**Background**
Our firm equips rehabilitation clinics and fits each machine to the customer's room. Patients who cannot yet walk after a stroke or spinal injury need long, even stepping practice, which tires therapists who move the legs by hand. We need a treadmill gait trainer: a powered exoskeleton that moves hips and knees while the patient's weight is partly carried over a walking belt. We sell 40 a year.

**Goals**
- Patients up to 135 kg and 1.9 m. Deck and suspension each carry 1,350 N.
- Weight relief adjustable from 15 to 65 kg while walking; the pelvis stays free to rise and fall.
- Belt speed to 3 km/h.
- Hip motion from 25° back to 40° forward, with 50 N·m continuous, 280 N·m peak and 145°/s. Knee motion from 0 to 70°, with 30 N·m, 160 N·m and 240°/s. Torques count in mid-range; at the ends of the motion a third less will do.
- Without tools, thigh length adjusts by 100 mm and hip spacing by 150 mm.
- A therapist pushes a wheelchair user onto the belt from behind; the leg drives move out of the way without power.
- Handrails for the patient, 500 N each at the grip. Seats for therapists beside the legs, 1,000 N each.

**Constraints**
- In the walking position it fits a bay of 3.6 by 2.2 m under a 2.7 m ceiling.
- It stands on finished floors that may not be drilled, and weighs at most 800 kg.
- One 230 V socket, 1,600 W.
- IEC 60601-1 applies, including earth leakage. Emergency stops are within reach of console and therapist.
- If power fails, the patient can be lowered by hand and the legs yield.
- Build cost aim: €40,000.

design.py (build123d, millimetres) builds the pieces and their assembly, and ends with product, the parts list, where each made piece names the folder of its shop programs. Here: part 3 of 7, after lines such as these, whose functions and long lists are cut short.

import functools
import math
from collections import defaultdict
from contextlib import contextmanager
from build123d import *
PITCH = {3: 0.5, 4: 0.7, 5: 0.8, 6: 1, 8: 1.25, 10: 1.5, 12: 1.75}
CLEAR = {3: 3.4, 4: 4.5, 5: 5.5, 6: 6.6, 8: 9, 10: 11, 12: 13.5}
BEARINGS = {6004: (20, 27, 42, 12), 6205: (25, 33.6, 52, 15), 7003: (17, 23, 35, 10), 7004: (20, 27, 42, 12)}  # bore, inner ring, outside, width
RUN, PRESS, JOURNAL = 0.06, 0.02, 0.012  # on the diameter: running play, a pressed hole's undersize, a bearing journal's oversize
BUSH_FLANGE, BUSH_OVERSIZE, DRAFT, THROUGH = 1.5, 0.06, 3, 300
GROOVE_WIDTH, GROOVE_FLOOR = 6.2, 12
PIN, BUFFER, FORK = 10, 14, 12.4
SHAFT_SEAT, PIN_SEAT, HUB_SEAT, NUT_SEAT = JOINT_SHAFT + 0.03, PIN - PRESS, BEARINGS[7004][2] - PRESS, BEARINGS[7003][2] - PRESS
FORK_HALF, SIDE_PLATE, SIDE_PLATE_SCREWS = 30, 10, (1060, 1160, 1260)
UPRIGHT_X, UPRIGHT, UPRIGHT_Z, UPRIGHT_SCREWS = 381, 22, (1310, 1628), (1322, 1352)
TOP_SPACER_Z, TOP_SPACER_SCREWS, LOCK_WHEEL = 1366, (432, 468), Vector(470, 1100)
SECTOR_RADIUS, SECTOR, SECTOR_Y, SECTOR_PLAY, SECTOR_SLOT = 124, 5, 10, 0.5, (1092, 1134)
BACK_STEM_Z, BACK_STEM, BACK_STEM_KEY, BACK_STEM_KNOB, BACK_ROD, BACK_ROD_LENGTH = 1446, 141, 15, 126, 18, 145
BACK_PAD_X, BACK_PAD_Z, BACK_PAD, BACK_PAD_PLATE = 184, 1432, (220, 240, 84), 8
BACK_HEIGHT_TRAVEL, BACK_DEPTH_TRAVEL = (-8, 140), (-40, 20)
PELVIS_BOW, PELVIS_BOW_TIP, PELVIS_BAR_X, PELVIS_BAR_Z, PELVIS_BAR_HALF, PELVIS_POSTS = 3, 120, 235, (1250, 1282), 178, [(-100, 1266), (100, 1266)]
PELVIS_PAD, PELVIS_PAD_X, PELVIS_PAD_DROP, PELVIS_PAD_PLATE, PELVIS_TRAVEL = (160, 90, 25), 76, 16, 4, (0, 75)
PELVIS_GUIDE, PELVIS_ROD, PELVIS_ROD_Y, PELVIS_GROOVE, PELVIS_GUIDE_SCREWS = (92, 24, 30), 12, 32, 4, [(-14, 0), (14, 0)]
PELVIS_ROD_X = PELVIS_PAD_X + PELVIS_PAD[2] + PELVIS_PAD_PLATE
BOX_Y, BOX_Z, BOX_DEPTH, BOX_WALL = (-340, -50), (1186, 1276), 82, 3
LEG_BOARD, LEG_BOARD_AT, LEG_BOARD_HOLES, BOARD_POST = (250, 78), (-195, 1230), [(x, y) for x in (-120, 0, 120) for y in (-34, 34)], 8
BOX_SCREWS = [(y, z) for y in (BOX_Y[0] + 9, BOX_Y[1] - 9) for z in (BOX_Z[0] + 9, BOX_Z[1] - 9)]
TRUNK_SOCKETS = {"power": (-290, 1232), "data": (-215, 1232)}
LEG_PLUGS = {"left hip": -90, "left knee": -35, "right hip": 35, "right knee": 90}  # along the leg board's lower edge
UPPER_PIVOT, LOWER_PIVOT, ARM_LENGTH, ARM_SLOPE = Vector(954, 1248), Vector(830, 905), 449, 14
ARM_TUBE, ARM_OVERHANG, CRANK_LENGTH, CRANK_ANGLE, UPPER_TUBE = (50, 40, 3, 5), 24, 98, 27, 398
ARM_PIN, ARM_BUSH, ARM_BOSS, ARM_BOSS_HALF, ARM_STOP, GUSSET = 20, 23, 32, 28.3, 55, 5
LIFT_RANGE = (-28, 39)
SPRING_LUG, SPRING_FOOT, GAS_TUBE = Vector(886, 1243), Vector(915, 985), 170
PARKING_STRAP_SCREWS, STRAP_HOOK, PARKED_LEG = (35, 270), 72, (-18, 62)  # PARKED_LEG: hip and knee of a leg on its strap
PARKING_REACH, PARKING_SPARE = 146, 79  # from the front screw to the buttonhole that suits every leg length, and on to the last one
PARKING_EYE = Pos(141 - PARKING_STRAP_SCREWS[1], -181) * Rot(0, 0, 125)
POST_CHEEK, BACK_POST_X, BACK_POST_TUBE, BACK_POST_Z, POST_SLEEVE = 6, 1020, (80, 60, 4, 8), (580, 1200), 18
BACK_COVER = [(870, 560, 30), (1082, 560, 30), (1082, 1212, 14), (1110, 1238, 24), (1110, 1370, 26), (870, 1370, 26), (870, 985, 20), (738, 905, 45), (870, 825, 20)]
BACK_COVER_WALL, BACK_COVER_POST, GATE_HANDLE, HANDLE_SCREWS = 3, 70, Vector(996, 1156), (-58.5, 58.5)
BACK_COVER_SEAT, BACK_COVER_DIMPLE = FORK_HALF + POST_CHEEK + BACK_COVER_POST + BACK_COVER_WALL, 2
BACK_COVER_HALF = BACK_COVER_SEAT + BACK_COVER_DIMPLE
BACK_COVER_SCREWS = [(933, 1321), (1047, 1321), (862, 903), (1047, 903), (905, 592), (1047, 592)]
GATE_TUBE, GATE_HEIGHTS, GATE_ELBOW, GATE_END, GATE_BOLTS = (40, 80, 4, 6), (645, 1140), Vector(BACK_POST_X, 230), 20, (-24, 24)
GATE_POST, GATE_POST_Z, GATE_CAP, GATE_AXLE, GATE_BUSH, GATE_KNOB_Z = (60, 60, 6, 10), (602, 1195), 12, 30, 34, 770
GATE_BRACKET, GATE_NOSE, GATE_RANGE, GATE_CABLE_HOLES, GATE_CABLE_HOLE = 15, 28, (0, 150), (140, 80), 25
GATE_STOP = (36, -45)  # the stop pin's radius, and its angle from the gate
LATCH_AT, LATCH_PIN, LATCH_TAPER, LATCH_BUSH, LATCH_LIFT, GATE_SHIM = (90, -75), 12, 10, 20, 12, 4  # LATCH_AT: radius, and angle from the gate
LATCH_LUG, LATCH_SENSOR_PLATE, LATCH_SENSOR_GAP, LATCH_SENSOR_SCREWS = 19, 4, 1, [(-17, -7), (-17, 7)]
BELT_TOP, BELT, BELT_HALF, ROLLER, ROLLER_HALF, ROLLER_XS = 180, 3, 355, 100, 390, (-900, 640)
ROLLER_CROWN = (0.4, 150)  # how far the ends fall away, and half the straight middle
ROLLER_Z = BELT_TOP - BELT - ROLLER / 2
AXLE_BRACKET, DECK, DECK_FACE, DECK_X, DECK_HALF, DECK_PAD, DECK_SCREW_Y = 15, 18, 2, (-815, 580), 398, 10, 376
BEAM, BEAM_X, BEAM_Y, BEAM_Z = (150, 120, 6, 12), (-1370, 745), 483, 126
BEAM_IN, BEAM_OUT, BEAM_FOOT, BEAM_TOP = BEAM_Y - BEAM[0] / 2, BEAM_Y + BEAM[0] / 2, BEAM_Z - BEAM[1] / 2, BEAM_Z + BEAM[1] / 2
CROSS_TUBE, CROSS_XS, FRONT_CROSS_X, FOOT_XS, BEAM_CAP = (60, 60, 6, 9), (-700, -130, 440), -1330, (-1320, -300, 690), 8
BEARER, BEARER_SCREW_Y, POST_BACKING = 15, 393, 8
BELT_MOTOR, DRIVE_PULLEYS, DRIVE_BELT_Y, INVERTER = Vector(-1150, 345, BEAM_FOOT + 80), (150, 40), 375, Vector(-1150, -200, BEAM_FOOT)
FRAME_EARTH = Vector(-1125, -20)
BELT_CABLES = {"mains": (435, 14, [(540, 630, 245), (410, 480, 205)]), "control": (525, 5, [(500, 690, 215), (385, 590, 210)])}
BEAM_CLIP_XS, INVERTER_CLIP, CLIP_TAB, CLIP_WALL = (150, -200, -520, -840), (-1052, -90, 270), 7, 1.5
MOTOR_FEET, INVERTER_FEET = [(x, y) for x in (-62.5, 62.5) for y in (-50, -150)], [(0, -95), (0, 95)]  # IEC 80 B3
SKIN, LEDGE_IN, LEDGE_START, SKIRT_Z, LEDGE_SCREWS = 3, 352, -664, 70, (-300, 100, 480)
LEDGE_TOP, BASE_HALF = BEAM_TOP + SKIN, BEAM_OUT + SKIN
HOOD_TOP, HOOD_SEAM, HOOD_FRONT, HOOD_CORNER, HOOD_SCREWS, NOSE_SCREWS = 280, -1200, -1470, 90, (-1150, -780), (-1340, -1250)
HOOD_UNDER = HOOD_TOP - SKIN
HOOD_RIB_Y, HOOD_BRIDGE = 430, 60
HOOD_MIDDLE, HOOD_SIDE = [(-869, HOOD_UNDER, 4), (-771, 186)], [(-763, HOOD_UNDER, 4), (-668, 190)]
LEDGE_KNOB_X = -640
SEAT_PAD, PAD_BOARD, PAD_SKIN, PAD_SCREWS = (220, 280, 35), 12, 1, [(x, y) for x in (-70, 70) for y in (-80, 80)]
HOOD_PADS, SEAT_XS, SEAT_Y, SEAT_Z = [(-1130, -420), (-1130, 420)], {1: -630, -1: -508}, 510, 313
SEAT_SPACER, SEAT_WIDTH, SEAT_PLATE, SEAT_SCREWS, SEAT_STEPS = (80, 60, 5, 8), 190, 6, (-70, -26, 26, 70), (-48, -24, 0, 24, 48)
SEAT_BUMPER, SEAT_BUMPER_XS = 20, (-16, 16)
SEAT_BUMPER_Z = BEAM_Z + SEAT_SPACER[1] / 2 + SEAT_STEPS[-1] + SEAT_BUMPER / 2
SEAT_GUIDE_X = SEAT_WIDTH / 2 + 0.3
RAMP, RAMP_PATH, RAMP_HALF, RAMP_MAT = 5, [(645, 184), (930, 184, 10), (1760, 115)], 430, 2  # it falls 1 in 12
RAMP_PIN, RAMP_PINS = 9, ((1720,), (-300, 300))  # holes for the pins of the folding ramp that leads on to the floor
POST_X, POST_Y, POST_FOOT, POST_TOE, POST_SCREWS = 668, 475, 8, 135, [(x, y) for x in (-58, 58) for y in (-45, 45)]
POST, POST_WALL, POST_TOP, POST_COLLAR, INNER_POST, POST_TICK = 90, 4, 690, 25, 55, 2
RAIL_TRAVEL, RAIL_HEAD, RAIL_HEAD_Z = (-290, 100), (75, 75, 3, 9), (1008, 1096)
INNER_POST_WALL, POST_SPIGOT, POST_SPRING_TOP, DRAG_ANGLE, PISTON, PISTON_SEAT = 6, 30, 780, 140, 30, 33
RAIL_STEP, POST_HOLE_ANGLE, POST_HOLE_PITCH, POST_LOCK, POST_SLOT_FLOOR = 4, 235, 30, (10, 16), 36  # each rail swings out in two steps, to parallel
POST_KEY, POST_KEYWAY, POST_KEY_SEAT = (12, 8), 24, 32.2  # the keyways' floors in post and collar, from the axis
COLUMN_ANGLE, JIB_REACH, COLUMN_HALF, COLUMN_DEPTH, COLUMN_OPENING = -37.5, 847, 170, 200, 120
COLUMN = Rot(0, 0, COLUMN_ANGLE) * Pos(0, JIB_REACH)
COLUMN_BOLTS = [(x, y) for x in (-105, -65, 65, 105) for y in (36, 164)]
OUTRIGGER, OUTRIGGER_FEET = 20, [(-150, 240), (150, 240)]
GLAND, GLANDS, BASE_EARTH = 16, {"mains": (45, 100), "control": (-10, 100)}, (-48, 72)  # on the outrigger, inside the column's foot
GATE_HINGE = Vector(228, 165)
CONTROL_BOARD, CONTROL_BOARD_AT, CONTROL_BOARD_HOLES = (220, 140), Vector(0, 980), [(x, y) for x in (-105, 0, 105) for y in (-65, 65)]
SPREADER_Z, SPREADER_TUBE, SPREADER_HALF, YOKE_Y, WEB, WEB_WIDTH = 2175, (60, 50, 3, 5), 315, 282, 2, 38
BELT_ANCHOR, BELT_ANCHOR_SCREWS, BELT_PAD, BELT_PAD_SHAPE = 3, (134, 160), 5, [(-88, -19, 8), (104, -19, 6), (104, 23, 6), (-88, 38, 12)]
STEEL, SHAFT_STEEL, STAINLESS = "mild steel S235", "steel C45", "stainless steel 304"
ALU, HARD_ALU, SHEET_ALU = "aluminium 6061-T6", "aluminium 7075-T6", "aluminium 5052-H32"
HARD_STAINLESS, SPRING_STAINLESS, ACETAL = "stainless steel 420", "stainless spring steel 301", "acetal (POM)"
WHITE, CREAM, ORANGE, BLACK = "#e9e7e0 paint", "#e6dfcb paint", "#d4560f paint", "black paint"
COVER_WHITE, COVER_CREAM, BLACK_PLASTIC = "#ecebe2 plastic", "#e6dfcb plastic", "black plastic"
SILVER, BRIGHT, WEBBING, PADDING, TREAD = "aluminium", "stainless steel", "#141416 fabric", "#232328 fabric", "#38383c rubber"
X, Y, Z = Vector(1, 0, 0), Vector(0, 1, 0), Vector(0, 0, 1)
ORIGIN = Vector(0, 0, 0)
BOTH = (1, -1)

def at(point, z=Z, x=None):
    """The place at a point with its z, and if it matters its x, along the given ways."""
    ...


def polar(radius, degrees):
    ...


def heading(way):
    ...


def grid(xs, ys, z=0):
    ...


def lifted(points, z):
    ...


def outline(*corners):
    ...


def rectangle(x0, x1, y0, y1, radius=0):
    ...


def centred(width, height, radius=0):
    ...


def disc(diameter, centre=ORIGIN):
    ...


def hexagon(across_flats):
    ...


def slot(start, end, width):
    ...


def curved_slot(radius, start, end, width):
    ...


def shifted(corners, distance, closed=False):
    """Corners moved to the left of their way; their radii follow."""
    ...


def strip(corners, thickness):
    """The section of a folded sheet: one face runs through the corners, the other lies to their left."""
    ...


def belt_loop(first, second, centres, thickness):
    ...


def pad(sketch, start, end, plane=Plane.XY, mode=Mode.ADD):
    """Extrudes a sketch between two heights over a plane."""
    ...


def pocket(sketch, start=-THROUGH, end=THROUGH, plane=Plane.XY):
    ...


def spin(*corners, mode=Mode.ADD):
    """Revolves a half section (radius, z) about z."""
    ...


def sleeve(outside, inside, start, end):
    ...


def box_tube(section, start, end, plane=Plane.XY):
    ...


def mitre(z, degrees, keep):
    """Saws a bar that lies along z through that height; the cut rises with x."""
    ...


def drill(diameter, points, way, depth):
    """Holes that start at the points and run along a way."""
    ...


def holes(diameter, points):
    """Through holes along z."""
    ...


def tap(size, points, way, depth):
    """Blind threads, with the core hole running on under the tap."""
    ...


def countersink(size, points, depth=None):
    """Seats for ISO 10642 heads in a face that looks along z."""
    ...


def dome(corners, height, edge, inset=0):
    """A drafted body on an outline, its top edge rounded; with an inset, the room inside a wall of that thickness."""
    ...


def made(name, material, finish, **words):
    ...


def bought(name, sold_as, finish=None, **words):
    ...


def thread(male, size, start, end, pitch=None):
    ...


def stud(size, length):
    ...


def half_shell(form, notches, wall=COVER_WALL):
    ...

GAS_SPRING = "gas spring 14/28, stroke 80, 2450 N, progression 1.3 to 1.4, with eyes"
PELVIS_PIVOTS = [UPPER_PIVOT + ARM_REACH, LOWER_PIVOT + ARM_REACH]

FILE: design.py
@made("Back pad rod", "stainless steel 303", BRIGHT)
def make_back_pad_rod():
    knob = UPRIGHT_X - BACK_STEM_KNOB - BACK_PAD_X
    with BuildPart() as p:
        pad(disc(BACK_ROD), 0, BACK_ROD_LENGTH)
        pocket(slot((0, knob + BACK_DEPTH_TRAVEL[0]), (0, knob + BACK_DEPTH_TRAVEL[1]), GROOVE_WIDTH), 6, BACK_ROD, Plane.YZ)
        tap(8, [ORIGIN], Z, 20)
    return p.part


@made("Back pad plate", ALU, BLACK)
def make_back_pad_plate():
    with BuildPart() as p:
        pad(centred(BACK_PAD[0] - 6, BACK_PAD[1] - 6, 20), 0, BACK_PAD_PLATE)
        holes(CLEAR[5], PAD_SCREWS)
        countersink(8, [(0, BACK_STEM_Z - BACK_PAD_Z, BACK_PAD_PLATE)])
    return p.part


def pad_form(size, inset):
    """The shape of an upholstered pad, inside a cover of that thickness."""
    with BuildPart(mode=Mode.PRIVATE) as p:
        pad(centred(size[0] - 2 * inset, size[1] - 2 * inset, 24 - inset), 0, size[2] - inset)
        fillet(p.faces().sort_by(Axis.Z)[-1].edges(), 11 - inset)
    return p.part


def pad_board(size):
    with BuildPart() as p:
        pad(centred(size[0] - 2 * PAD_SKIN, size[1] - 2 * PAD_SKIN, 24 - PAD_SKIN), 0, PAD_BOARD)
        holes(3.5, PAD_SCREWS)
    return p.part


def pad_foam(size):
    with BuildPart() as p:
        add(pad_form(size, PAD_SKIN))
        split(bisect_by=Plane.XY.offset(PAD_BOARD))
    return p.part


def pad_cover(size):
    with BuildPart() as p:
        add(pad_form(size, 0))
        add(pad_form(size, PAD_SKIN), mode=Mode.SUBTRACT)
    return p.part


@made("Back pad board", "plywood", "plywood")
def make_back_pad_board():
    return pad_board(BACK_PAD)


@made("Back pad foam", "foam", "grey foam")
def make_back_pad_foam():
    return pad_foam(BACK_PAD)


@made("Back pad cover", "fabric", WEBBING)
def make_back_pad_cover():
    return pad_cover(BACK_PAD)


@made("Seat pad board", "plywood", "plywood")
def make_seat_pad_board():
    return pad_board(SEAT_PAD)


@made("Seat pad foam", "foam", "grey foam")
def make_seat_pad_foam():
    return pad_foam(SEAT_PAD)


@made("Seat pad cover", "leather", "#24272d plastic")
def make_seat_pad_cover():
    return pad_cover(SEAT_PAD)


PELVIS_BELT_Z = sum(PELVIS_BAR_Z) / 2
BEHIND_BOW = at((PELVIS_BAR_X, 0, PELVIS_BELT_Z), X)
PELVIS_RODS = grid((-PELVIS_ROD_Y, PELVIS_ROD_Y), [0])


@made("Pelvis bow", SPRING_STAINLESS, BLACK)
def make_pelvis_bow():
    with BuildPart() as p:
        pad(strip([(PELVIS_BOW_TIP, -PELVIS_BAR_HALF), (PELVIS_BAR_X, -PELVIS_BAR_HALF, 60), (PELVIS_BAR_X, PELVIS_BAR_HALF, 60), (PELVIS_BOW_TIP, PELVIS_BAR_HALF)], PELVIS_BOW), *PELVIS_BAR_Z)
        drill(CLEAR[6], [(PELVIS_BAR_X, *q) for q in PELVIS_POSTS], -X, PELVIS_BOW)
        drill(CLEAR[6], grid(BELT_ANCHOR_SCREWS, [-PELVIS_BAR_HALF], PELVIS_BELT_Z), Y, 2 * PELVIS_BAR_HALF)
        for diameter, points in ((PELVIS_ROD + 2, PELVIS_RODS), (CLEAR[5], PELVIS_GUIDE_SCREWS)):
            drill(diameter, [(BEHIND_BOW * Pos(q)).position for q in points], -X, PELVIS_BOW)
    return p.part


@made("Pelvis cushion", "foam", WEBBING)
def make_pelvis_cushion():
    """Set against the sacrum, it keeps the patient's hips on the driven axis."""
    with BuildPart() as p:
        pad(centred(*PELVIS_PAD[:2], 25), 0, PELVIS_PAD[2])
    return p.part


@made("Pelvis pad plate", ALU, BLACK)
def make_pelvis_pad_plate():
    with BuildPart() as p:
        pad(Pos(0, -PELVIS_PAD_DROP) * centred(PELVIS_PAD[0] - 10, PELVIS_PAD[1] - 10, 20), 0, PELVIS_PAD_PLATE)
        countersink(5, lifted(PELVIS_RODS, PELVIS_PAD_PLATE))
    return p.part


@made("Pelvis pad rod", "stainless steel 303", BRIGHT)
def make_pelvis_pad_rod():
    length = PELVIS_BAR_X + PELVIS_GUIDE[2] - PELVIS_ROD_X
    with BuildPart() as p:
        pad(disc(PELVIS_ROD), 0, length)
        pocket(slot(*((0, length - PELVIS_GUIDE[2] / 2 - end) for end in PELVIS_TRAVEL), GROOVE_WIDTH), PELVIS_GROOVE, PELVIS_ROD, Plane.YZ)
        drill(CLEAR[5], [ORIGIN], Z, 8)
        tap(5, [ORIGIN], Z, 18)
    return p.part


@made("Pelvis pad guide", ALU, SILVER)
def make_pelvis_pad_guide():
    width, height, length = PELVIS_GUIDE
    with BuildPart() as p:
        pad(centred(width, height, 4), 0, length)
        holes(PELVIS_ROD + 0.1, PELVIS_RODS)
        tap(5, lifted(PELVIS_GUIDE_SCREWS, length), -Z, 10)
        drill(6, [(width / 2, 0, length / 2)], -X, width / 2 - PELVIS_ROD_Y)
    return p.part


@made("Junction box", "PA12", BLACK_PLASTIC)
def make_junction_box():
    """A hood over the leg board, open toward the back plate."""
    with BuildPart() as p:
        pad(rectangle(*BOX_Y, *BOX_Z, 6), 0, BOX_DEPTH)
        chamfer(p.faces().sort_by(Axis.Z)[-1].edges(), 1)
        pocket(rectangle(BOX_Y[0] + BOX_WALL, BOX_Y[1] - BOX_WALL, BOX_Z[0] + BOX_WALL, BOX_Z[1] - BOX_WALL, 3), 0, BOX_DEPTH - BOX_WALL)
        for corner in BOX_SCREWS:
            pad(Pos(corner) * centred(14, 14, 3), 0, BOX_DEPTH - BOX_WALL)
        holes(CLEAR[4], BOX_SCREWS)
        holes(17.5, TRUNK_SOCKETS.values())
        for x in LEG_PLUGS.values():
            pocket(Pos(LEG_BOARD_AT[0] + x, BOX_Z[0]) * centred(34, 4 * BOX_WALL), 0, 28)
    return p.part


@bought("Trunk socket", "M17 panel socket with solder cups", "nickel", material="brass", grams=25, threads=[thread(True, 17, ORIGIN, Z * -10, 1)])
def make_trunk_socket():
    with BuildPart() as p:
        spin((0, -10), (8.5, -10), (8.5, 0), (11, 0), (11, 3), (9, 3), (9, 14), (7, 14), (7, 4), (0, 4))
    return p.part


@bought("Trunk plug", "M17 cable plug, metal shell", "nickel", material="brass", grams=55)
def make_trunk_plug():
    with BuildPart() as p:
        spin((0, -10), (7, -10), (7, 0), (10.5, 0), (10.5, 14), (9.5, 14), (9.5, 30), (7, 33), (0, 33))
    return p.part


def bare_board(size, screws, sockets):
    with BuildPart() as p:
        pad(centred(*size), 0, 1.6)
        holes(3.2, screws)
        for family, x, edge, nets in sockets.values():
            if (family, len(nets)) in SOCKET_PEGS:
                aside, inward = SOCKET_PEGS[family, len(nets)]
                holes(3, grid({x - aside, x + aside}, [edge * (size[1] / 2 - inward)]))
    return p.part


@made("Leg board", "FR4", "green")
def make_leg_board():
    return bare_board(LEG_BOARD, LEG_BOARD_HOLES, LEG_BOARD_SOCKETS)


@made("Control board", "FR4", "green")
def make_control_board():
    return bare_board(CONTROL_BOARD, CONTROL_BOARD_HOLES, CONTROL_BOARD_SOCKETS)


# ---------------------------------------------------------------- parallelogram, back post and gate

CRANK_MITRE = (CRANK_ANGLE + ARM_SLOPE) / 2
GATE_AXIS = (COLUMN * Pos(GATE_HINGE)).position
GATE_WAY = GATE_ELBOW - GATE_AXIS
GATE_MITRE = (heading(GATE_WAY) + 90) / 2
GATE_SHUT = heading(GATE_WAY) - COLUMN_ANGLE

GATE_LATCH = "spring-loaded index plunger M20x1.5 with rest position, hardened pin 12 with 1:10 taper"
GATE_STUB = GATE_ELBOW.Y - FORK_HALF - POST_CHEEK - GATE_END
GATE_BOLT_ZS = [z + dz for z in GATE_HEIGHTS for dz in GATE_BOLTS]
GATE_BRACKET_ZS = (GATE_POST_Z[0] - GATE_CAP - BUSH_FLANGE - GATE_BRACKET, GATE_POST_Z[1] + GATE_CAP + BUSH_FLANGE + GATE_SHIM + 0.3)
GATE_ROOT, LATCH_SEAT = Vector(COLUMN_HALF, COLUMN_DEPTH) - GATE_HINGE, polar(*LATCH_AT).rotate(Axis.Z, GATE_SHUT)
LATCH_TIP = -GATE_CAP - BUSH_FLANGE - LATCH_TAPER
UNDER_LATCH = at(LATCH_SEAT, -Z, LATCH_SEAT)


@made("Arm boss", STEEL, WHITE)
def make_arm_boss():
    with BuildPart() as p:
        sleeve(ARM_BOSS - 0.2, ARM_BUSH, -ARM_BOSS_HALF, ARM_BOSS_HALF)
        chamfer(p.edges().filter_by(GeomType.CIRCLE), 0.4)
    return p.part


@made("Arm pin", "stainless steel 303", BRIGHT)
def make_arm_pin():
    with BuildPart() as p:
        pad(disc(ARM_PIN), -FORK_HALF, FORK_HALF)
        chamfer(p.edges().filter_by(GeomType.CIRCLE), 0.6)
        for side in BOTH:
            tap(10, [Z * side * FORK_HALF], Z * -side, 21)
    return p.part


@made("Upper arm crank", STEEL, WHITE)
def make_upper_arm_crank():
    with BuildPart() as p:
        box_tube(ARM_TUBE, -ARM_OVERHANG, CRANK_LENGTH + 30)
        mitre(CRANK_LENGTH, CRANK_MITRE, Keep.BOTTOM)
        drill(ARM_BOSS, [Y * -FORK_HALF], Y, 2 * FORK_HALF)
        drill(6, [(0, FORK_HALF, STRAP_HOOK)], -Y, FORK_HALF)
    return p.part


@made("Upper arm tube", STEEL, WHITE)
def make_upper_arm_tube():
    with BuildPart() as p:
        box_tube(ARM_TUBE, -30, UPPER_TUBE)
        mitre(0, -CRANK_MITRE, Keep.TOP)
    return p.part


@made("Arm gusset", STEEL, WHITE)
def make_arm_gusset():
    with BuildPart() as p:
        pad(outline((870, 1227, 14), (988, 1218, 26), (984, 1316, 4), (866, 1345, 4)), 0, GUSSET)
        holes(ARM_BOSS, [UPPER_PIVOT])
        holes(PIN_SEAT, [SPRING_LUG])
    return p.part


@made("Lower arm", STEEL, WHITE)
def make_lower_arm():
    with BuildPart() as p:
        box_tube(ARM_TUBE, -ARM_STOP - 15, ARM_LENGTH + ARM_OVERHANG)
        drill(ARM_BOSS, [(0, -FORK_HALF, z) for z in (0, ARM_LENGTH)], Y, 2 * FORK_HALF)
        drill(PIN_SEAT, [(0, -FORK_HALF, -ARM_STOP)], Y, 2 * FORK_HALF)
        drill(CLEAR[6], [(0, FORK_HALF, z) for z in PARKING_STRAP_SCREWS], -Y, 2 * FORK_HALF)
        drill(5, [Z * (PARKING_STRAP_SCREWS[1] - PARKING_REACH)], -Y, FORK_HALF)
    return p.part


@made("Lock sector", STEEL, WHITE)
def make_lock_sector():
    """Stands on the lower arm, round its front pivot. Pinched between the lock handwheel and a bolt, it holds the orthosis at any height.

    At full lift the handwheel's stud screws in past its front edge, and so bolts the parked orthosis up.
    """
    foot, top = ARM_TUBE[0] / 2, SECTOR_RADIUS + 5
    edge = (LOCK_WHEEL - PELVIS_PIVOTS[1]).rotate(Axis.Z, ARM_SLOPE + LIFT_RANGE[1]).X + CLEAR[10] / 2
    with BuildPart() as p:
        pad((outline((edge, foot), (95, foot), (120, top), (edge, top)) & disc(2 * SECTOR_RADIUS)).face(), 0, SECTOR)
    return p.part


@made("Parking strap", "fabric", WEBBING)
def make_parking_strap():
    """Lies along the lower arm. With the orthosis raised, it buttons onto the left ankle cuff and holds that leg, at any length, clear of the post."""
    first, second = PARKING_STRAP_SCREWS
    with BuildPart() as p:
        pad(outline((12 - first, 15, 4), (-second - 60, 15, 10), (-second + 55, -85, 160), (-second + 140, -205, 4), (-second + 164, -188, 4), (-second + 76, -64, 190), (-second + 20, -15), (12 - first, -15, 4)), 0, WEB)
        holes(CLEAR[6], [(-first, 0), (-second, 0)])
        for shift in (0, PARKING_SPARE):
            pocket(PARKING_EYE * Pos(shift, 0) * buttonhole())
    return p.part


def buttonhole():
    return slot(ORIGIN, X * 8, 5.5)


@made("Parking strap tip", "leather", WEBBING)
def make_parking_strap_tip():
    with BuildPart() as p:
        pad(rectangle(-18, 32, -12, 14, 3), 0, WEB)
        pocket(buttonhole())
    return p.part


@made("Right parking strap", "fabric", WEBBING)
def make_right_parking_strap():
    """Holds the right leg back from the patient while the gate swings. It is stowed on a button behind the lower arm."""
    with BuildPart() as p:
        pad(rectangle(-15, PARKING_REACH + 24, -15, 15, 4), 0, WEB)
        holes(CLEAR[6], [ORIGIN])
        pocket(Pos(PARKING_REACH, 0) * buttonhole())
    return p.part


@bought("Strap button", "button stud 9 mm with thread M5", BRIGHT, material="stainless steel", threads=stud(5, 6))
def make_strap_button():
    with BuildPart() as p:
        spin((0, -6), (2.5, -6), (2.5, 0), (4.5, 0), (4.5, 1), (2.5, 1), (2.5, 6), (4.5, 6), (4.5, 10, 3), (0, 10))
    return p.part


@bought("Gas spring tube", GAS_SPRING, BLACK, material="steel", grams=420)
def make_gas_spring_tube():
    with BuildPart() as p:
        spin((0, 6), (7, 6), (7, 16), (14, 16, 3), (14, GAS_TUBE, 3), (7.03, GAS_TUBE), (7.03, 40), (0, 40))
        pad(disc(18), 0.2 - FORK_HALF, FORK_HALF - 0.2, Plane.XZ)
        pocket(disc(PIN + 0.1), plane=Plane.XZ)
    return p.part


@bought("Gas spring rod", GAS_SPRING, "chrome", material="steel", grams=250)
def make_gas_spring_rod():
    eye, half = (0, (SPRING_LUG - SPRING_FOOT).length), ARM_TUBE[1] / 2 - 0.3
    with BuildPart() as p:
        pad(disc(14), 78, eye[1])
        pad(disc(18, eye), -half, half, Plane.XZ)
        pocket(disc(PIN + 0.1, eye), plane=Plane.XZ)
    return p.part


@made("Back post cheek", STEEL, CREAM)
def make_back_post_cheek():
    with BuildPart() as p:
        pad(outline((890, 577, 10), (1062, 577, 10), (1062, 1336, 10), (918, 1336, 10), (918, 1040, 30), (880, 965, 30), (804, 926, 20), (804, 880, 20), (890, 823, 30)), 0, POST_CHEEK)
        pocket(rectangle(910, 972, 620, 830, 16))
        pocket(Pos(LOWER_PIVOT) * curved_slot(ARM_STOP, -ARM_SLOPE - LIFT_RANGE[1], -ARM_SLOPE - LIFT_RANGE[0], BUFFER + 0.4))
        holes(CLEAR[10], [UPPER_PIVOT, LOWER_PIVOT, *grid([BACK_POST_X], GATE_BOLT_ZS)])
        holes(PIN_SEAT, [SPRING_FOOT])
        holes(6, BACK_COVER_SCREWS)
    return p.part


@made("Back post", STEEL, CREAM)
def make_back_post():
    with BuildPart() as p:
        box_tube(BACK_POST_TUBE, *BACK_POST_Z)
        drill(POST_SLEEVE, [(0, -FORK_HALF, z) for z in GATE_BOLT_ZS], Y, 2 * FORK_HALF)
    return p.part


@made("Post sleeve", STEEL, CREAM)
def make_post_sleeve():
    """Takes a gate bolt's preload across the hollow post."""
    with BuildPart() as p:
        sleeve(POST_SLEEVE - 0.1, CLEAR[10], -FORK_HALF, FORK_HALF)
    return p.part


def back_cover_form(inset):
    with BuildPart() as p:
        add(dome(BACK_COVER, BACK_COVER_HALF, 16, inset))
        with Locations(*lifted(BACK_COVER_SCREWS, BACK_COVER_HALF - inset)):
            Cone(10 + inset / 6, 22 + inset / 6, 2 * BACK_COVER_DIMPLE, mode=Mode.SUBTRACT)
    return p.part


def back_cover_notches():
    return [(rectangle(850, 1000, 1180, 1390), FORK_HALF + 2), (rectangle(720, 862, 812, 990), FORK_HALF + 2)]


def right_back_cover_notches():
    return [*back_cover_notches(), (rectangle(770, 852, 820, 882), 58)]  # the last for the trunk cables


def gate_openings():
    return [(Pos(BACK_POST_X, z) * centred(GATE_TUBE[0] + 6, GATE_TUBE[1] + 6, 9), THROUGH) for z in GATE_HEIGHTS]


def back_cover(side):
    with BuildPart() as p:
        add(half_shell(back_cover_form, back_cover_notches if side > 0 else right_back_cover_notches, BACK_COVER_WALL))
        holes(CLEAR[6] + 1, BACK_COVER_SCREWS)
        if side > 0:
            holes(CLEAR[6], [GATE_HANDLE + Y * y for y in HANDLE_SCREWS])
        else:
            for sketch, depth in gate_openings():
                pocket(sketch, 0, depth)
            mirror(about=Plane.XY, mode=Mode.REPLACE)
    return p.part


@made("Left back post cover", "ABS", COVER_CREAM)
def make_left_back_post_cover():
    return back_cover(1)


@made("Right back post cover", "ABS", COVER_CREAM)
def make_right_back_post_cover():
    return back_cover(-1)


@bought("Gate handle", "bridge handle, 117 between its M6 inserts", BLACK_PLASTIC, material="PA6-GF30", threads=[thread(False, 6, (0, y, 0), (0, y, 12)) for y in HANDLE_SCREWS])
def make_gate_handle():
    with BuildPart() as p:
        pad(strip([(67, 0), (67, 46, 20), (-67, 46, 20), (-67, 0)], 16), -11, 11, Plane.YZ)
        fillet(p.faces().filter_by(Axis.X).edges().filter_by(lambda e: e.center().Z > 1), 3)
        drill(6, grid([0], HANDLE_SCREWS), Z, 12)
    return p.part


@made("Gate tube", STEEL, CREAM)
def make_gate_tube():
    with BuildPart() as p:
        box_tube(GATE_TUBE, GATE_POST[0] / 2, GATE_WAY.length + 30)
        mitre(GATE_WAY.length, GATE_MITRE, Keep.BOTTOM)
        drill(GATE_CABLE_HOLE, [Z * GATE_CABLE_HOLES[0]], -Y, GATE_TUBE[1])
    return p.part


@made("Gate stub", STEEL, CREAM)
def make_gate_stub():
    with BuildPart() as p:
        box_tube(GATE_TUBE, -30, GATE_STUB)
        mitre(0, -GATE_MITRE, Keep.TOP)
        drill(GATE_CABLE_HOLE, [Z * (GATE_ELBOW.Y - GATE_CABLE_HOLES[1])], -Y, GATE_TUBE[1])
    return p.part


@made("Gate end plate", STEEL, CREAM)
def make_gate_end_plate():
    with BuildPart() as p:
        pad(centred(*GATE_TUBE[:2], GATE_TUBE[3]), 0, GATE_END)
        holes(10, grid([0], GATE_BOLTS))
    return p.part


@made("Gate post", STEEL, CREAM)
def make_gate_post():
    with BuildPart() as p:
        box_tube(GATE_POST, *GATE_POST_Z)
        drill(6, [Z * GATE_KNOB_Z], X, GATE_POST[0])
    return p.part


@made("Gate post cap", STEEL, CREAM)
def make_gate_post_cap():
    with BuildPart() as p:
        pad(centred(*GATE_POST[:2], GATE_POST[3]), 0, GATE_CAP)
        holes(GATE_BUSH, [ORIGIN])
    return p.part


def beside_latch(seat, ahead, aside, radius=0):
    """A corner measured from a latch's seat: away from the gate's axis, and the way the gate opens."""
    corner = seat + Vector(ahead, aside).rotate(Axis.Z, heading(seat))
    return corner.X, corner.Y, radius


@made("Gate latch arm", STEEL, CREAM)
def make_gate_latch_arm():
    """Shuts the post's lower end. Its tongue lies along the column's side, and carries the stop pin and the latch."""
    half, corner, latch = GATE_POST[0] / 2, GATE_POST[3], polar(*LATCH_AT)
    with BuildPart() as p:
        pad(outline((-half, half, corner), (-half, -half, corner), (-11, -half, 6), *(beside_latch(latch, 17, 17 * side, 16) for side in (-1, 1)),
                    (37, -20, 20), (half, -6, 20), (half, half, corner)), 0, GATE_CAP)
        holes(GATE_BUSH, [ORIGIN])
        holes(PIN_SEAT, [polar(*GATE_STOP)])
        holes(20, [latch])  # M20x1.5
    return p.part


@bought("Gate latch", GATE_LATCH, BRIGHT, material="steel", grams=70, threads=[thread(True, 20, ORIGIN, Z * -GATE_CAP, 1.5)])
def make_gate_latch():
    with BuildPart() as p:
        pad(disc(20), -GATE_CAP, 0)
        pad(hexagon(22), 0, 20)
        holes(LATCH_PIN + RUN / 2, [ORIGIN])
        pocket(disc(15.2), 2, LATCH_LIFT + 4)
    return p.part


@bought("Gate latch pin", GATE_LATCH, BLACK_PLASTIC, material="steel", grams=60)
def make_gate_latch_pin():
    with BuildPart() as p:
        spin((0, LATCH_TIP), (LATCH_PIN / 2 - LATCH_TAPER / 20, LATCH_TIP), (LATCH_PIN / 2, LATCH_TIP + LATCH_TAPER), (LATCH_PIN / 2, 20),
             (10, 20), (10, 32), (15.5, 35), (15.5, 44, 4), (0, 44))
        pad(disc(15), 2, 4)
    return p.part


@bought("Latch bush", "hardened locating bush 20 x 15 for a 12 mm index pin with 1:10 taper", "blackened steel", material="steel")
def make_latch_bush():
    """The latch's spring drives the taper home, so that the gate has no play."""
    with BuildPart() as p:
        spin((LATCH_PIN / 2, 0), (LATCH_PIN / 2 - GATE_BRACKET / 20, -GATE_BRACKET), (LATCH_BUSH / 2 - 0.5, -GATE_BRACKET), (LATCH_BUSH / 2 + PRESS / 2, 1 - GATE_BRACKET), (LATCH_BUSH / 2 + PRESS / 2, 0))
    return p.part


@made("Latch sensor plate", STAINLESS, BRIGHT)
def make_latch_sensor_plate():
    with BuildPart() as p:
        pad(rectangle(-24, 10, -14, 14, 5), 0, LATCH_SENSOR_PLATE)
        holes(8, [ORIGIN])  # M8x1
        holes(CLEAR[4], LATCH_SENSOR_SCREWS)
    return p.part


@bought("Latch switch", "inductive proximity switch M8x1, flush, range 2 mm, 24 V 200 mA, PNP, normally open", "nickel", material="brass", grams=12, threads=[thread(True, 8, ORIGIN, Z * 25, 1)])
def make_latch_switch():
    """Looks up through the bush at the latch's pin. Legs and belt are enabled through it, so they run only while that pin is home."""
    with BuildPart() as p:
        spin((0, 0), (4, 0), (4, 26), (3, 30), (0, 30))
    return p.part


@bought("Gate shim", "pack of shim rings 30 x 42, DIN 988, 1 to 7 thick to suit the weldments", "steel", material="steel")
def make_gate_shim():
    with BuildPart() as p:
        sleeve(42, GATE_AXLE + 0.2, 0, GATE_SHIM)
    return p.part


@made("Gate axle", SHAFT_STEEL, "zinc steel")
def make_gate_axle():
    with BuildPart() as p:
        pad(disc(GATE_AXLE), GATE_BRACKET_ZS[0], GATE_BRACKET_ZS[1] + GATE_BRACKET)
    return p.part


def gate_bracket(*corners):
    """Its corners run from the column's side round the axle to the column's back edge."""
    pad(outline((GATE_ROOT.X, GATE_ROOT.Y), *corners), 0, GATE_BRACKET)
    holes(GATE_AXLE + 0.1, [ORIGIN])
    drill(8, [Z * GATE_BRACKET / 2], X, GATE_NOSE)


@made("Gate bracket", STEEL, WHITE)
def make_gate_bracket():
    with BuildPart() as p:
        gate_bracket((GATE_ROOT.X, -100), (GATE_ROOT.X + 10, -100, 6), (-16, -GATE_NOSE, 8), (GATE_NOSE, -GATE_NOSE, 20), (GATE_NOSE, GATE_ROOT.Y, 26))
    return p.part


def gate_stop_face(end, radius):
    """A point of the edge that the stop pin meets, with the gate shut (0) or open (1)."""
    corner = Vector(radius, (PIN / 2 + 0.3) * (2 * end - 1)).rotate(Axis.Z, GATE_SHUT + GATE_STOP[1] + GATE_RANGE[end])
    return corner.X, corner.Y


@made("Gate latch plate", STEEL, WHITE)
def make_gate_latch_plate():
    """The lower bracket. The stop pin swings round its nose between two shoulders; the latch's bush lies beside the column."""
    toe = beside_latch(LATCH_SEAT, LATCH_LUG, LATCH_LUG, 16)
    with BuildPart() as p:
        gate_bracket((GATE_ROOT.X, toe[1]), toe, (*gate_stop_face(0, GATE_STOP[0] + 12), 6), (*gate_stop_face(0, GATE_NOSE), 2), (GATE_NOSE, -15, 12),
                     (GATE_NOSE, 19, 22), (*gate_stop_face(1, GATE_NOSE), 2), (*gate_stop_face(1, GATE_STOP[0] + 9), 3), (-24, 45, 10))
        holes(4, [(UNDER_LATCH * Pos(q)).position for q in LATCH_SENSOR_SCREWS])
        holes(LATCH_BUSH, [LATCH_SEAT])
    return p.part


# ---------------------------------------------------------------- treadmill

BELT_DRIVE = "three-phase motor IEC 80 B3, 230 V 550 W, 5.7 Nm, 920 rpm"


def seat_screws(side):
    """Those of the spacer's holes that lie over the ledge, so that the hood lifts off with the seat on."""
    return [x for x in SEAT_SCREWS if SEAT_XS[side] + x > LEDGE_START]


def clip_places(title):
    """Where the clips of one of the belt's cables sit; x runs along it toward the inverter."""
    line, _, under_outrigger = BELT_CABLES[title]
    seats = {"outrigger": (under_outrigger, BEAM_FOOT - OUTRIGGER, -Z), "beam": ([(x, line, 180) for x in BEAM_CLIP_XS], BEAM_FOOT, -Z),
             "plate": ([INVERTER_CLIP] if title == "mains" else [], BEAM_FOOT, Z)}
    return {f"{host} {k}": at((x, y, z), normal, polar(1, angle)) for host, (clips, z, normal) in seats.items() for k, (x, y, angle) in enumerate(clips, 1)}


def clip_screws(host):
    seats = [(place * Pos(0, -bore / 2 - CLIP_TAB)).position for title, (_, bore, _) in BELT_CABLES.items() for name, place in clip_places(title).items() if host in name]
    return [Vector(q.X, q.Y) for q in seats]


def side_beam(side):
    with BuildPart() as p:
        box_tube(BEAM, *BEAM_X, Plane.YZ)
        drill(12, grid(FOOT_XS, [0]), -Z, BEAM[1])
        drill(6, [X * LEDGE_KNOB_X], Z, BEAM[1])
        drill(CLEAR[8], [Vector(POST_X, side * (POST_Y - BEAM_Y)) + q for q in POST_SCREWS], Z, BEAM[1])
        drill(6, grid(LEDGE_SCREWS + HOOD_SCREWS + NOSE_SCREWS, [0]), Y * side, BEAM[0])
        drill(6, [X * (SEAT_XS[side] + x) for x in seat_screws(side)], Y * side, BEAM[0])
        if side > 0:
            drill(4, [q - Y * BEAM_Y for q in clip_screws("beam")], -Z, BEAM[1])
    return p.part


@made("Left beam", STEEL, WHITE)
def make_left_beam():
    return side_beam(-1)


@made("Right beam", STEEL, WHITE)
def make_right_beam():
    return side_beam(1)


@made("Beam cap", STEEL, WHITE)
def make_beam_cap():
    with BuildPart() as p:
        pad(centred(BEAM[0] - 6, BEAM[1] - 6, 10), 0, BEAM_CAP)
        holes(8, [ORIGIN])
    return p.part


@made("Cross tube", STEEL, WHITE)
def make_cross_tube():
    with BuildPart() as p:
        box_tube(CROSS_TUBE, -BEAM_IN, BEAM_IN, Plane.ZX)
    return p.part


@made("Deck tube", STEEL, WHITE)
def make_deck_tube():
    """Lies inside the walking belt's loop, and so is screwed down: it lifts out with deck and rollers when the belt is changed."""
    with BuildPart() as p:
        box_tube(CROSS_TUBE, 2 - BEAM_IN, BEAM_IN - 2, Plane.ZX)
        drill(6, grid([0], (-DECK_SCREW_Y, DECK_SCREW_Y)), Z, CROSS_TUBE[1])
        for diameter, way in ((14, Z), (CLEAR[8], -Z)):
            drill(diameter, grid([0], (-BEARER_SCREW_Y, BEARER_SCREW_Y)), way, CROSS_TUBE[1])
    return p.part


@made("Deck bearer", STEEL, WHITE)
def make_deck_bearer():
    with BuildPart() as p:
        pad(centred(80, 2 * (BEAM_IN - BEARER_SCREW_Y), 2), -BEARER, 0)
        holes(8, [ORIGIN])
    return p.part


@made("Post backing", STEEL, WHITE)
def make_post_backing():
    """Welded in through the beam's open end, it carries the threads for a handrail post."""
    with BuildPart() as p:
        pad(centred(2 * (BEAM_X[1] - POST_X), 108, 3), -POST_BACKING, 0)
        holes(8, POST_SCREWS)
    return p.part


def in_column(points):
    return [(COLUMN * Pos(q)).position for q in points]


def under_motors():
    return [[Vector(unit.X + x, unit.Y + y) for x, y in feet] for unit, feet in ((BELT_MOTOR, MOTOR_FEET), (INVERTER, INVERTER_FEET))]


@made("Motor plate", STEEL, WHITE)
def make_motor_plate():
    motor, inverter = under_motors()
    with BuildPart() as p:
        pad(rectangle(BELT_MOTOR.X - 120, BELT_MOTOR.X + 120, -BEAM_Y, BEAM_Y, 10), -10, 0)
        for q in motor:
            pocket(slot(q - X * 6, q + X * 10, CLEAR[8]))  # the motor slides to tension its belt
        holes(4, [FRAME_EARTH, *clip_screws("plate")])
        holes(5, inverter)
    return p.part


@made("Outrigger", STEEL, WHITE)
def make_outrigger():
    corners = [(q.X, q.Y, 20) for q in in_column([(185, 10), (185, 270), (-185, 270), (-185, -10)])]
    with BuildPart() as p:
        pad(outline((360, -BEAM_Y, 20), (650, -BEAM_Y, 20), *corners), -OUTRIGGER, 0)
        holes(12, in_column(COLUMN_BOLTS + OUTRIGGER_FEET))
        holes(GLAND, in_column(GLANDS.values()))  # M16x1.5
        tap(4, in_column([BASE_EARTH]), -Z, 9)
        tap(4, lifted(clip_screws("outrigger"), -OUTRIGGER), Z, 9)
    return p.part


@bought("Levelling foot", "levelling foot 70, stud M12 x 60", "zinc steel", material="steel", grams=220, threads=[thread(True, 12, Z * 22, Z * 82)])
def make_levelling_foot():
    with BuildPart() as p:
        spin((0, 0), (35, 0), (35, 6), (12, 15), (6, 15), (6, 82), (0, 82))
        pad(hexagon(18), 15, 22)
    return p.part


@made("Ledge knob", "stainless steel 303", BRIGHT, threads=[thread(True, 6, Z * -2, Z * -11)])
def make_ledge_knob():
    with BuildPart() as p:
        spin((0, -11), (2.4, -11), (3, -10.4), (3, 0), (22, 0), (22, 4), (17, 4), (17, 32, 3), (0, 32))
    return p.part


@made("Deck", "plywood", "#3b2f26 paint")
def make_deck():
    with BuildPart() as p:
        pad(rectangle(*DECK_X, -DECK_HALF, DECK_HALF), -DECK, 0)
        countersink(6, grid(CROSS_XS, (-DECK_SCREW_Y, DECK_SCREW_Y)))
    return p.part


@made("Deck face", "phenolic laminate", "#2b2019 plastic")
def make_deck_face():
    """Waxed, so that the belt slides on it at a friction of 0.2 or less."""
    with BuildPart() as p:
        pad(rectangle(*DECK_X, 10 - DECK_SCREW_Y, DECK_SCREW_Y - 10), 0, DECK_FACE)
    return p.part


@made("Deck pad", "rubber NR", "black rubber")
def make_deck_pad():
    with BuildPart() as p:
        pad(centred(42, 42, 4), 0, DECK_PAD)
        holes(10.5, [ORIGIN])
    return p.part


@made("Roller tube", STEEL, "zinc steel")
def make_roller_tube():
    """Crowned, so that the belt keeps to the middle."""
    radius, (drop, middle) = ROLLER / 2, ROLLER_CROWN
    crown = [(radius - drop, -ROLLER_HALF), (radius - drop, -BELT_HALF), (radius, -middle)]
    with BuildPart() as p:
        spin((radius - 5, -ROLLER_HALF), *crown, *((r, -z) for r, z in reversed(crown)), (radius - 5, ROLLER_HALF))
    return p.part


@made("Roller hub", STEEL, "zinc steel")
def make_roller_hub():
    seat, width = (BEARINGS[6205][2] - PRESS) / 2, BEARINGS[6205][3]
    with BuildPart() as p:
        spin((21, -25), (ROLLER / 2 - 5.1, -25), (ROLLER / 2 - 5.1, -1), (ROLLER / 2 - 6.1, 0), (seat + 0.5, 0), (seat, -0.5), (seat, -width), (21, -width))
    return p.part


@made("Roller axle", "hardened shaft steel", "steel")
def make_roller_axle():
    with BuildPart() as p:
        pad(disc(BEARINGS[6205][0]), 0.5 - BEAM_IN, BEAM_IN - 0.5)
        drill(8, [(-15, 0, side * (BEAM_IN - AXLE_BRACKET / 2)) for side in BOTH], X, 30)
    return p.part


@made("Axle spacer", STEEL, "zinc steel")
def make_axle_spacer():
    """Between a bearing's inner ring and the axle's bracket, it keeps the roller from walking along the axle."""
    bore, race, _, _ = BEARINGS[6205]
    with BuildPart() as p:
        sleeve(math.floor(race), bore + 0.2, 0, BEAM_IN - AXLE_BRACKET - ROLLER_HALF - 0.2)  # faced to suit the frame
    return p.part


@made("Axle bracket", STEEL, WHITE)
def make_axle_bracket():
    """The axle lies on its ledge, and a screw through its upright draws the belt taut."""
    ledge = -BEARINGS[6205][0] / 2
    with BuildPart() as p:
        pad(outline((-25, -34, 3), (45, -34, 3), (45, 14, 3), (25, 14, 3), (25, ledge, 4), (-25, ledge, 3)), -AXLE_BRACKET / 2, AXLE_BRACKET / 2)
        drill(CLEAR[8], [X * 45], -X, 20)
    return p.part


@bought("Walking belt", "endless treadmill belt 710 wide, 3 thick", TREAD, material="rubber")
def make_walking_belt():
    with BuildPart() as p:
        pad(belt_loop(ROLLER, ROLLER, ROLLER_XS[1] - ROLLER_XS[0], BELT), -BELT_HALF, BELT_HALF)
    return p.part


DRIVE_SPAN = Vector(BELT_MOTOR.X - ROLLER_XS[0], 0, BELT_MOTOR.Z - ROLLER_Z)


@bought("Drive belt", "ribbed belt 8 PJ 813", "black rubber", material="rubber")
def make_drive_belt():
    with BuildPart() as p:
        pad(belt_loop(*DRIVE_PULLEYS, DRIVE_SPAN.length, 3), -9.5, 9.5)
    return p.part


def ribbed_pulley(diameter, bore):
    sleeve(diameter + 3, bore, -12, 12)
    spin((diameter / 2, -10), (diameter, -10), (diameter, 10), (diameter / 2, 10), mode=Mode.SUBTRACT)


@bought("Roller pulley", "ribbed belt pulley 8 PJ 150, finish-bored for a press fit", "blackened steel", material="steel")
def make_roller_pulley():
    """Pressed onto the roller's ground end, over its hub: 0.08 tight, it holds over 1000 N m."""
    with BuildPart() as p:
        ribbed_pulley(DRIVE_PULLEYS[0], ROLLER - 2 * ROLLER_CROWN[0] - 4 * PRESS)
    return p.part


@bought("Belt motor pulley", "ribbed belt pulley 8 PJ 40, bore 19 with keyway 6", "blackened steel", material="steel")
def make_belt_motor_pulley():
    with BuildPart() as p:
        ribbed_pulley(DRIVE_PULLEYS[1], 19 - PRESS)
        pocket(rectangle(0, 12.3, -3, 3))  # DIN 6885
    return p.part


@bought("Belt motor", BELT_DRIVE, "#51708f paint", material="aluminium", grams=10500)
def make_belt_motor():
    with BuildPart() as p:
        pad(disc(140), 0, 240, Plane.XZ)
        pad(disc(156), 175, 240, Plane.XZ)
        for angle in range(0, 180, 20):
            pad(Rot(0, 0, angle) * centred(156, 4), 15, 175, Plane.XZ)
        pad(rectangle(-77, 77, -165, -35, 6), -80, -66)
        pad(rectangle(-38, 38, -115, -25, 8), 50, 118)
        drill(19 + RUN, [ORIGIN], -Y, 200)
        drill(10, lifted(MOTOR_FEET, -80), Z, 14)
    return p.part


@bought("Belt motor shaft", BELT_DRIVE, "steel", material="steel")
def make_belt_motor_shaft():
    with BuildPart() as p:
        pad(disc(19), -40, 199.9, Plane.XZ)
        pad(rectangle(0, 12, -3, 3), -36, -4, Plane.XZ)  # its key
    return p.part


@bought("Inverter", "frequency inverter 230 V 0.75 kW with two-channel safe torque off and CANopen", "dark grey plastic", material="PC-ABS V0", grams=1100)
def make_inverter():
    with BuildPart() as p:
        pad(centred(72, 206, 4), 0, 4)
        pad(centred(72, 170, 4), 0, 130)
        holes(CLEAR[5], INVERTER_FEET)
    return p.part


def ledge(side):
    with BuildPart() as p:
        pad(strip([(side * LEDGE_IN, BEAM_TOP), (side * BEAM_OUT, BEAM_TOP, 4), (side * BEAM_OUT, SKIRT_Z)], side * SKIN), LEDGE_START, BEAM_X[1], Plane.YZ)
        holes(CLEAR[8], [Vector(POST_X, side * POST_Y) + q for q in POST_SCREWS])
        holes(CLEAR[6], [(LEDGE_KNOB_X, side * BEAM_Y)])
        drill(CLEAR[6], grid(LEDGE_SCREWS, [side * BEAM_OUT], BEAM_Z), Y * side, SKIN)
        drill(CLEAR[6], grid([SEAT_XS[side] + x for x in seat_screws(side)], [side * BEAM_OUT], BEAM_Z), Y * side, SKIN)
    return p.part


@made("Left ledge", STEEL, WHITE)
def make_left_ledge():
    return ledge(-1)


@made("Right ledge", STEEL, WHITE)
def make_right_ledge():
    return ledge(1)


def hood_pad_screws(centre):
    """The pads overhang the seam, so only their rear screws are used."""
    return [Vector(centre) + q for q in PAD_SCREWS if q[0] > 0]


@made("Hood top", STEEL, WHITE)
def make_hood_top():
    with BuildPart() as p:
        pad(strip([(HOOD_SEAM, HOOD_UNDER), *HOOD_SIDE], SKIN), -BASE_HALF, BASE_HALF, Plane.XZ)
        pocket(rectangle(HOOD_MIDDLE[0][0] - 8, 0, -LEDGE_IN, LEDGE_IN))
        pad(strip([(HOOD_SEAM, HOOD_UNDER), *HOOD_MIDDLE], SKIN), SKIN - LEDGE_IN, LEDGE_IN - SKIN, Plane.XZ)
        holes(CLEAR[5], [q for centre in HOOD_PADS for q in hood_pad_screws(centre)])
    return p.part


@made("Hood side", STEEL, WHITE)
def make_hood_side():
    with BuildPart() as p:
        pad(outline((HOOD_SEAM, SKIRT_Z), (HOOD_SEAM, HOOD_UNDER), *HOOD_SIDE, (LEDGE_START - 1, BEAM_TOP), (LEDGE_START - 1, SKIRT_Z)), 0, SKIN)
        holes(CLEAR[6], grid(HOOD_SCREWS, [BEAM_Z]))
    return p.part


@made("Hood cheek", STEEL, WHITE)
def make_hood_cheek():
    with BuildPart() as p:
        pad(outline((HOOD_MIDDLE[0][0] - 12, HOOD_UNDER), *HOOD_SIDE, (HOOD_SIDE[1][0], BEAM_TOP), (HOOD_MIDDLE[0][0] - 12, BEAM_TOP)), 0, SKIN)
    return p.part


@made("Hood rib", STEEL, WHITE)
def make_hood_rib():
    """Stands on the beam, under the pad on which the therapist sits."""
    with BuildPart() as p:
        pad(rectangle(HOOD_SEAM + SKIN, HOOD_MIDDLE[0][0], BEAM_TOP, HOOD_UNDER), 0, SKIN)
    return p.part


@made("Hood bridge", STEEL, WHITE)
def make_hood_bridge():
    """Stiffens the free edges of hood and nose at their seam."""
    with BuildPart() as p:
        pad(rectangle(2 - BEAM_OUT, BEAM_OUT - 2, HOOD_UNDER - HOOD_BRIDGE, HOOD_UNDER), 0, SKIN)
    return p.part


NOSE_PLAN = [(HOOD_SEAM - 1, BASE_HALF), (HOOD_FRONT, BASE_HALF, HOOD_CORNER), (HOOD_FRONT, -BASE_HALF, HOOD_CORNER), (HOOD_SEAM - 1, -BASE_HALF)]


@made("Nose top", STEEL, WHITE)
def make_nose_top():
    with BuildPart() as p:
        pad(outline(*NOSE_PLAN), 0, SKIN)
    return p.part


@made("Nose skirt", STEEL, WHITE)
def make_nose_skirt():
    with BuildPart() as p:
        pad(strip(NOSE_PLAN, SKIN), SKIRT_Z, HOOD_UNDER)
        drill(CLEAR[6], grid(NOSE_SCREWS, [-BASE_HALF], BEAM_Z), Y, 2 * BASE_HALF)
    return p.part


@made("Seat spacer", STEEL, ORANGE)
def make_seat_spacer():
    with BuildPart() as p:
        box_tube(SEAT_SPACER, -SEAT_GUIDE_X, SEAT_GUIDE_X, Plane.YZ)
        drill(CLEAR[6], grid(SEAT_SCREWS, [0]), -Y, SEAT_SPACER[0])
        drill(CLEAR[10], grid((0, *SEAT_SCREWS), [0]), Y, SEAT_SPACER[0])
    return p.part


@made("Seat guide", STEEL, ORANGE)
def make_seat_guide():
    """Shuts an end of the spacer and laps the bracket's edge, so that the seat can't turn about its knob."""
    depth, height, _, radius = SEAT_SPACER
    with BuildPart() as p:
        pad(rectangle(2, depth + 2 * SEAT_PLATE + 2, -height / 2, height / 2, radius), -SEAT_PLATE / 2, SEAT_PLATE / 2)
    return p.part


@made("Seat bracket", "structural steel S355", ORANGE)
def make_seat_bracket():
    """The slot is narrower than the knob's stud, which sits in one of its round seats."""
    web, top = BASE_HALF + SEAT_SPACER[0], SEAT_Z - SEAT_PLATE
    with BuildPart() as p:
        pad(strip([(SEAT_Y - 105, top), (web, top, 10), (web, 60)], SEAT_PLATE), -SEAT_WIDTH / 2, SEAT_WIDTH / 2, Plane.YZ)
        for opening in (slot((0, BEAM_Z + SEAT_STEPS[0]), (0, 270), 7), *(disc(CLEAR[10], (0, BEAM_Z + z)) for z in SEAT_STEPS)):
            pocket(opening, -web - SEAT_PLATE, -web, Plane.XZ)
        drill(CLEAR[5], [Vector(0, SEAT_Y, top) + q for q in PAD_SCREWS], Z, SEAT_PLATE)
        drill(5, grid(SEAT_BUMPER_XS, [web], SEAT_BUMPER_Z), Y, SEAT_PLATE)
    return p.part

@bought("Seat bumper", "screw-on rubber bumper 20 x 9 with steel washer", "black rubber", material="rubber")
def make_seat_bumper():
    """Lands on the spacer at the seat's lowest step."""
    with BuildPart() as p:
        spin((2.6, 0), (SEAT_BUMPER / 2, 0), (SEAT_BUMPER / 2, 9, 2), (5.5, 9), (5.5, 6), (2.6, 6))
    return p.part


RAMP_ROOT = BEAM_X[1] + BEAM_CAP


def ramp_sheet(path, thickness, margin):
    with BuildPart() as p:
        pad(strip(path, thickness), margin - RAMP_HALF, RAMP_HALF - margin, Plane.XZ)
        for side in BOTH:
            pocket(rectangle(0, RAMP_ROOT + margin, side * (POST_Y - POST_TOE - 2 - margin), side * BASE_HALF, 6))
        holes(RAMP_PIN, grid(*RAMP_PINS))
    return p.part


@made("Ramp deck", SHEET_ALU, WHITE)
def make_ramp_deck():
    return ramp_sheet(RAMP_PATH, RAMP, 0)


@made("Ramp mat", "rubber NR", TREAD)
def make_ramp_mat():
    (x, z, _), *rest = shifted(RAMP_PATH, RAMP)
    return ramp_sheet([(x + 12, z), *rest], RAMP_MAT, 1)


@made("Ramp kerb", SHEET_ALU, WHITE)
def make_ramp_kerb():
    root, (crest, _, _), (toe, low) = RAMP_ROOT + RAMP, *RAMP_PATH[1:]
    with BuildPart() as p:
        pad(outline((root, 140), (crest - 40, 140, 15), (crest - 40, 0, 4), (crest + 20, 0, 4), (crest + 20, 138, 15), (toe - 180, 0), (toe, 0), (toe, low + 25, 10),
                    (crest + 6, 210, 60), (root + 50, 210, 40), (root, 191)), 0, RAMP)
    return p.part


@made("Ramp bar", SHEET_ALU, WHITE)
def make_ramp_bar():
    with BuildPart() as p:
        pad(rectangle(-BEAM_Y - 25, BEAM_Y + 25, BEAM_Z - 25, RAMP_PATH[0][1], 4), 0, RAMP)
        holes(CLEAR[8], grid((-BEAM_Y, BEAM_Y), [BEAM_Z]))
    return p.part


@made("Ramp gusset", SHEET_ALU, WHITE)
def make_ramp_gusset():
    """Carries the tongue that reaches over the rear roller."""
    top, nose = RAMP_PATH[0][1], ROLLER_XS[1] + 40
    with BuildPart() as p:
        pad(outline((nose, top), (nose, top - 5), (RAMP_ROOT - 5, BEAM_Z - 20), (RAMP_ROOT, BEAM_Z - 20), (RAMP_ROOT, top)), 0, RAMP)
    return p.part


@made("Ramp rib", SHEET_ALU, WHITE)
def make_ramp_rib():
    (_, top), crest, toe = RAMP_PATH
    with BuildPart() as p:
        pad(outline((RAMP_ROOT + RAMP, BEAM_Z - 25), (crest[0] - 80, 0), (toe[0], 0), toe, crest, (RAMP_ROOT + RAMP, top)), 0, RAMP)
    return p.part


# ---------------------------------------------------------------- handrails

POST_SPRING = "rigid locking gas spring 10/22, stroke 400, 140 N, with its brake valve's push button"
POST_BOTTOM = LEDGE_TOP + POST_FOOT
PISTON_Z = POST_TOP - POST_SPIGOT - RAIL_TRAVEL[1] - PISTON
POST_LOCK_Z, POST_UNLOCKED = POST_TOP - POST_SPIGOT / 2, 360 * math.ceil(POST_LOCK[1] / PITCH[POST_LOCK[0]])


@made("Post foot", STEEL, WHITE)
def make_post_foot():
    with BuildPart() as p:
        pad(rectangle(-80, 80, -POST_TOE, 84, 30), 0, POST_FOOT)
        countersink(8, lifted(POST_SCREWS, POST_FOOT))
        holes(8, [ORIGIN])
    return p.part


def post_holes(pitch):
    """The collar's holes stand one step closer than the tube's, so that another pair lines up at each width."""
    return [POST_HOLE_ANGLE + k * pitch for k in (-1, 0, 1)]


@made("Post key", "phosphor bronze", "bronze")
def make_post_key():
    """Screwed into the collar, it runs in the inner post's keyway and keeps the handrail from swinging."""
    width, height = POST_KEY
    with BuildPart() as p:
        pad(rectangle(1 - POST_SPIGOT, POST_COLLAR - 1, -width / 2, width / 2, 1), 0, height)
        holes(5, [X * POST_COLLAR / 2])
    return p.part


@bought("Post spring tube", POST_SPRING, BLACK, material="steel", grams=520, threads=[thread(True, 8, Z * POST_BOTTOM, Z * LEDGE_TOP)])
def make_post_spring_tube():
    with BuildPart() as p:
        spin((0, LEDGE_TOP), (4, LEDGE_TOP), (4, POST_BOTTOM), (11, POST_BOTTOM), (11, POST_SPRING_TOP, 2), (0, POST_SPRING_TOP))
        drill(10 + RUN, [Z * POST_SPRING_TOP], -Z, 450)
    return p.part


@bought("Post spring rod", POST_SPRING, "chrome", material="steel", grams=260, threads=[thread(True, 8, Z * RAIL_HEAD_Z[1], Z * (RAIL_HEAD_Z[1] + SKIN + 6), 1)])
def make_post_spring_rod():
    with BuildPart() as p:
        pad(disc(10), POST_SPRING_TOP - RAIL_TRAVEL[1] - 50, RAIL_HEAD_Z[1])
        pad(disc(16), RAIL_HEAD_Z[1] - 4, RAIL_HEAD_Z[1])
        pad(disc(8), RAIL_HEAD_Z[1], RAIL_HEAD_Z[1] + SKIN + 6)
    return p.part


@bought("Release button", "push button head M8x1 for a locking gas spring", "#e9e7e0 plastic", material="aluminium", threads=[thread(False, 8, ORIGIN, Z * 6.5, 1)])
def make_release_button():
    with BuildPart() as p:
        spin((4, 0), (13, 0), (13, 2), (8, 6), (6, 6), (6, 8, 1), (0, 8), (0, 6.5), (4, 6.5))
    return p.part


@made("Post tube", STEEL, WHITE)
def make_post_tube():
    with BuildPart() as p:
        sleeve(POST, POST - 2 * POST_WALL, POST_BOTTOM, POST_TOP)
        drill(6, [Z * POST_LOCK_Z], polar(1, DRAG_ANGLE), POST)
        for angle in post_holes(POST_HOLE_PITCH):
            drill(POST_LOCK[0] + 0.1, [Z * POST_LOCK_Z], polar(1, angle), POST)
    return p.part


@made("Post ring", ALU, SILVER)
def make_post_ring():
    bore = POST / 2 + 0.15
    with BuildPart() as p:
        spin((bore + 5, 0), (53, 0), (53, 4), (48, 32), (bore, 32), (bore, 5))
    return p.part
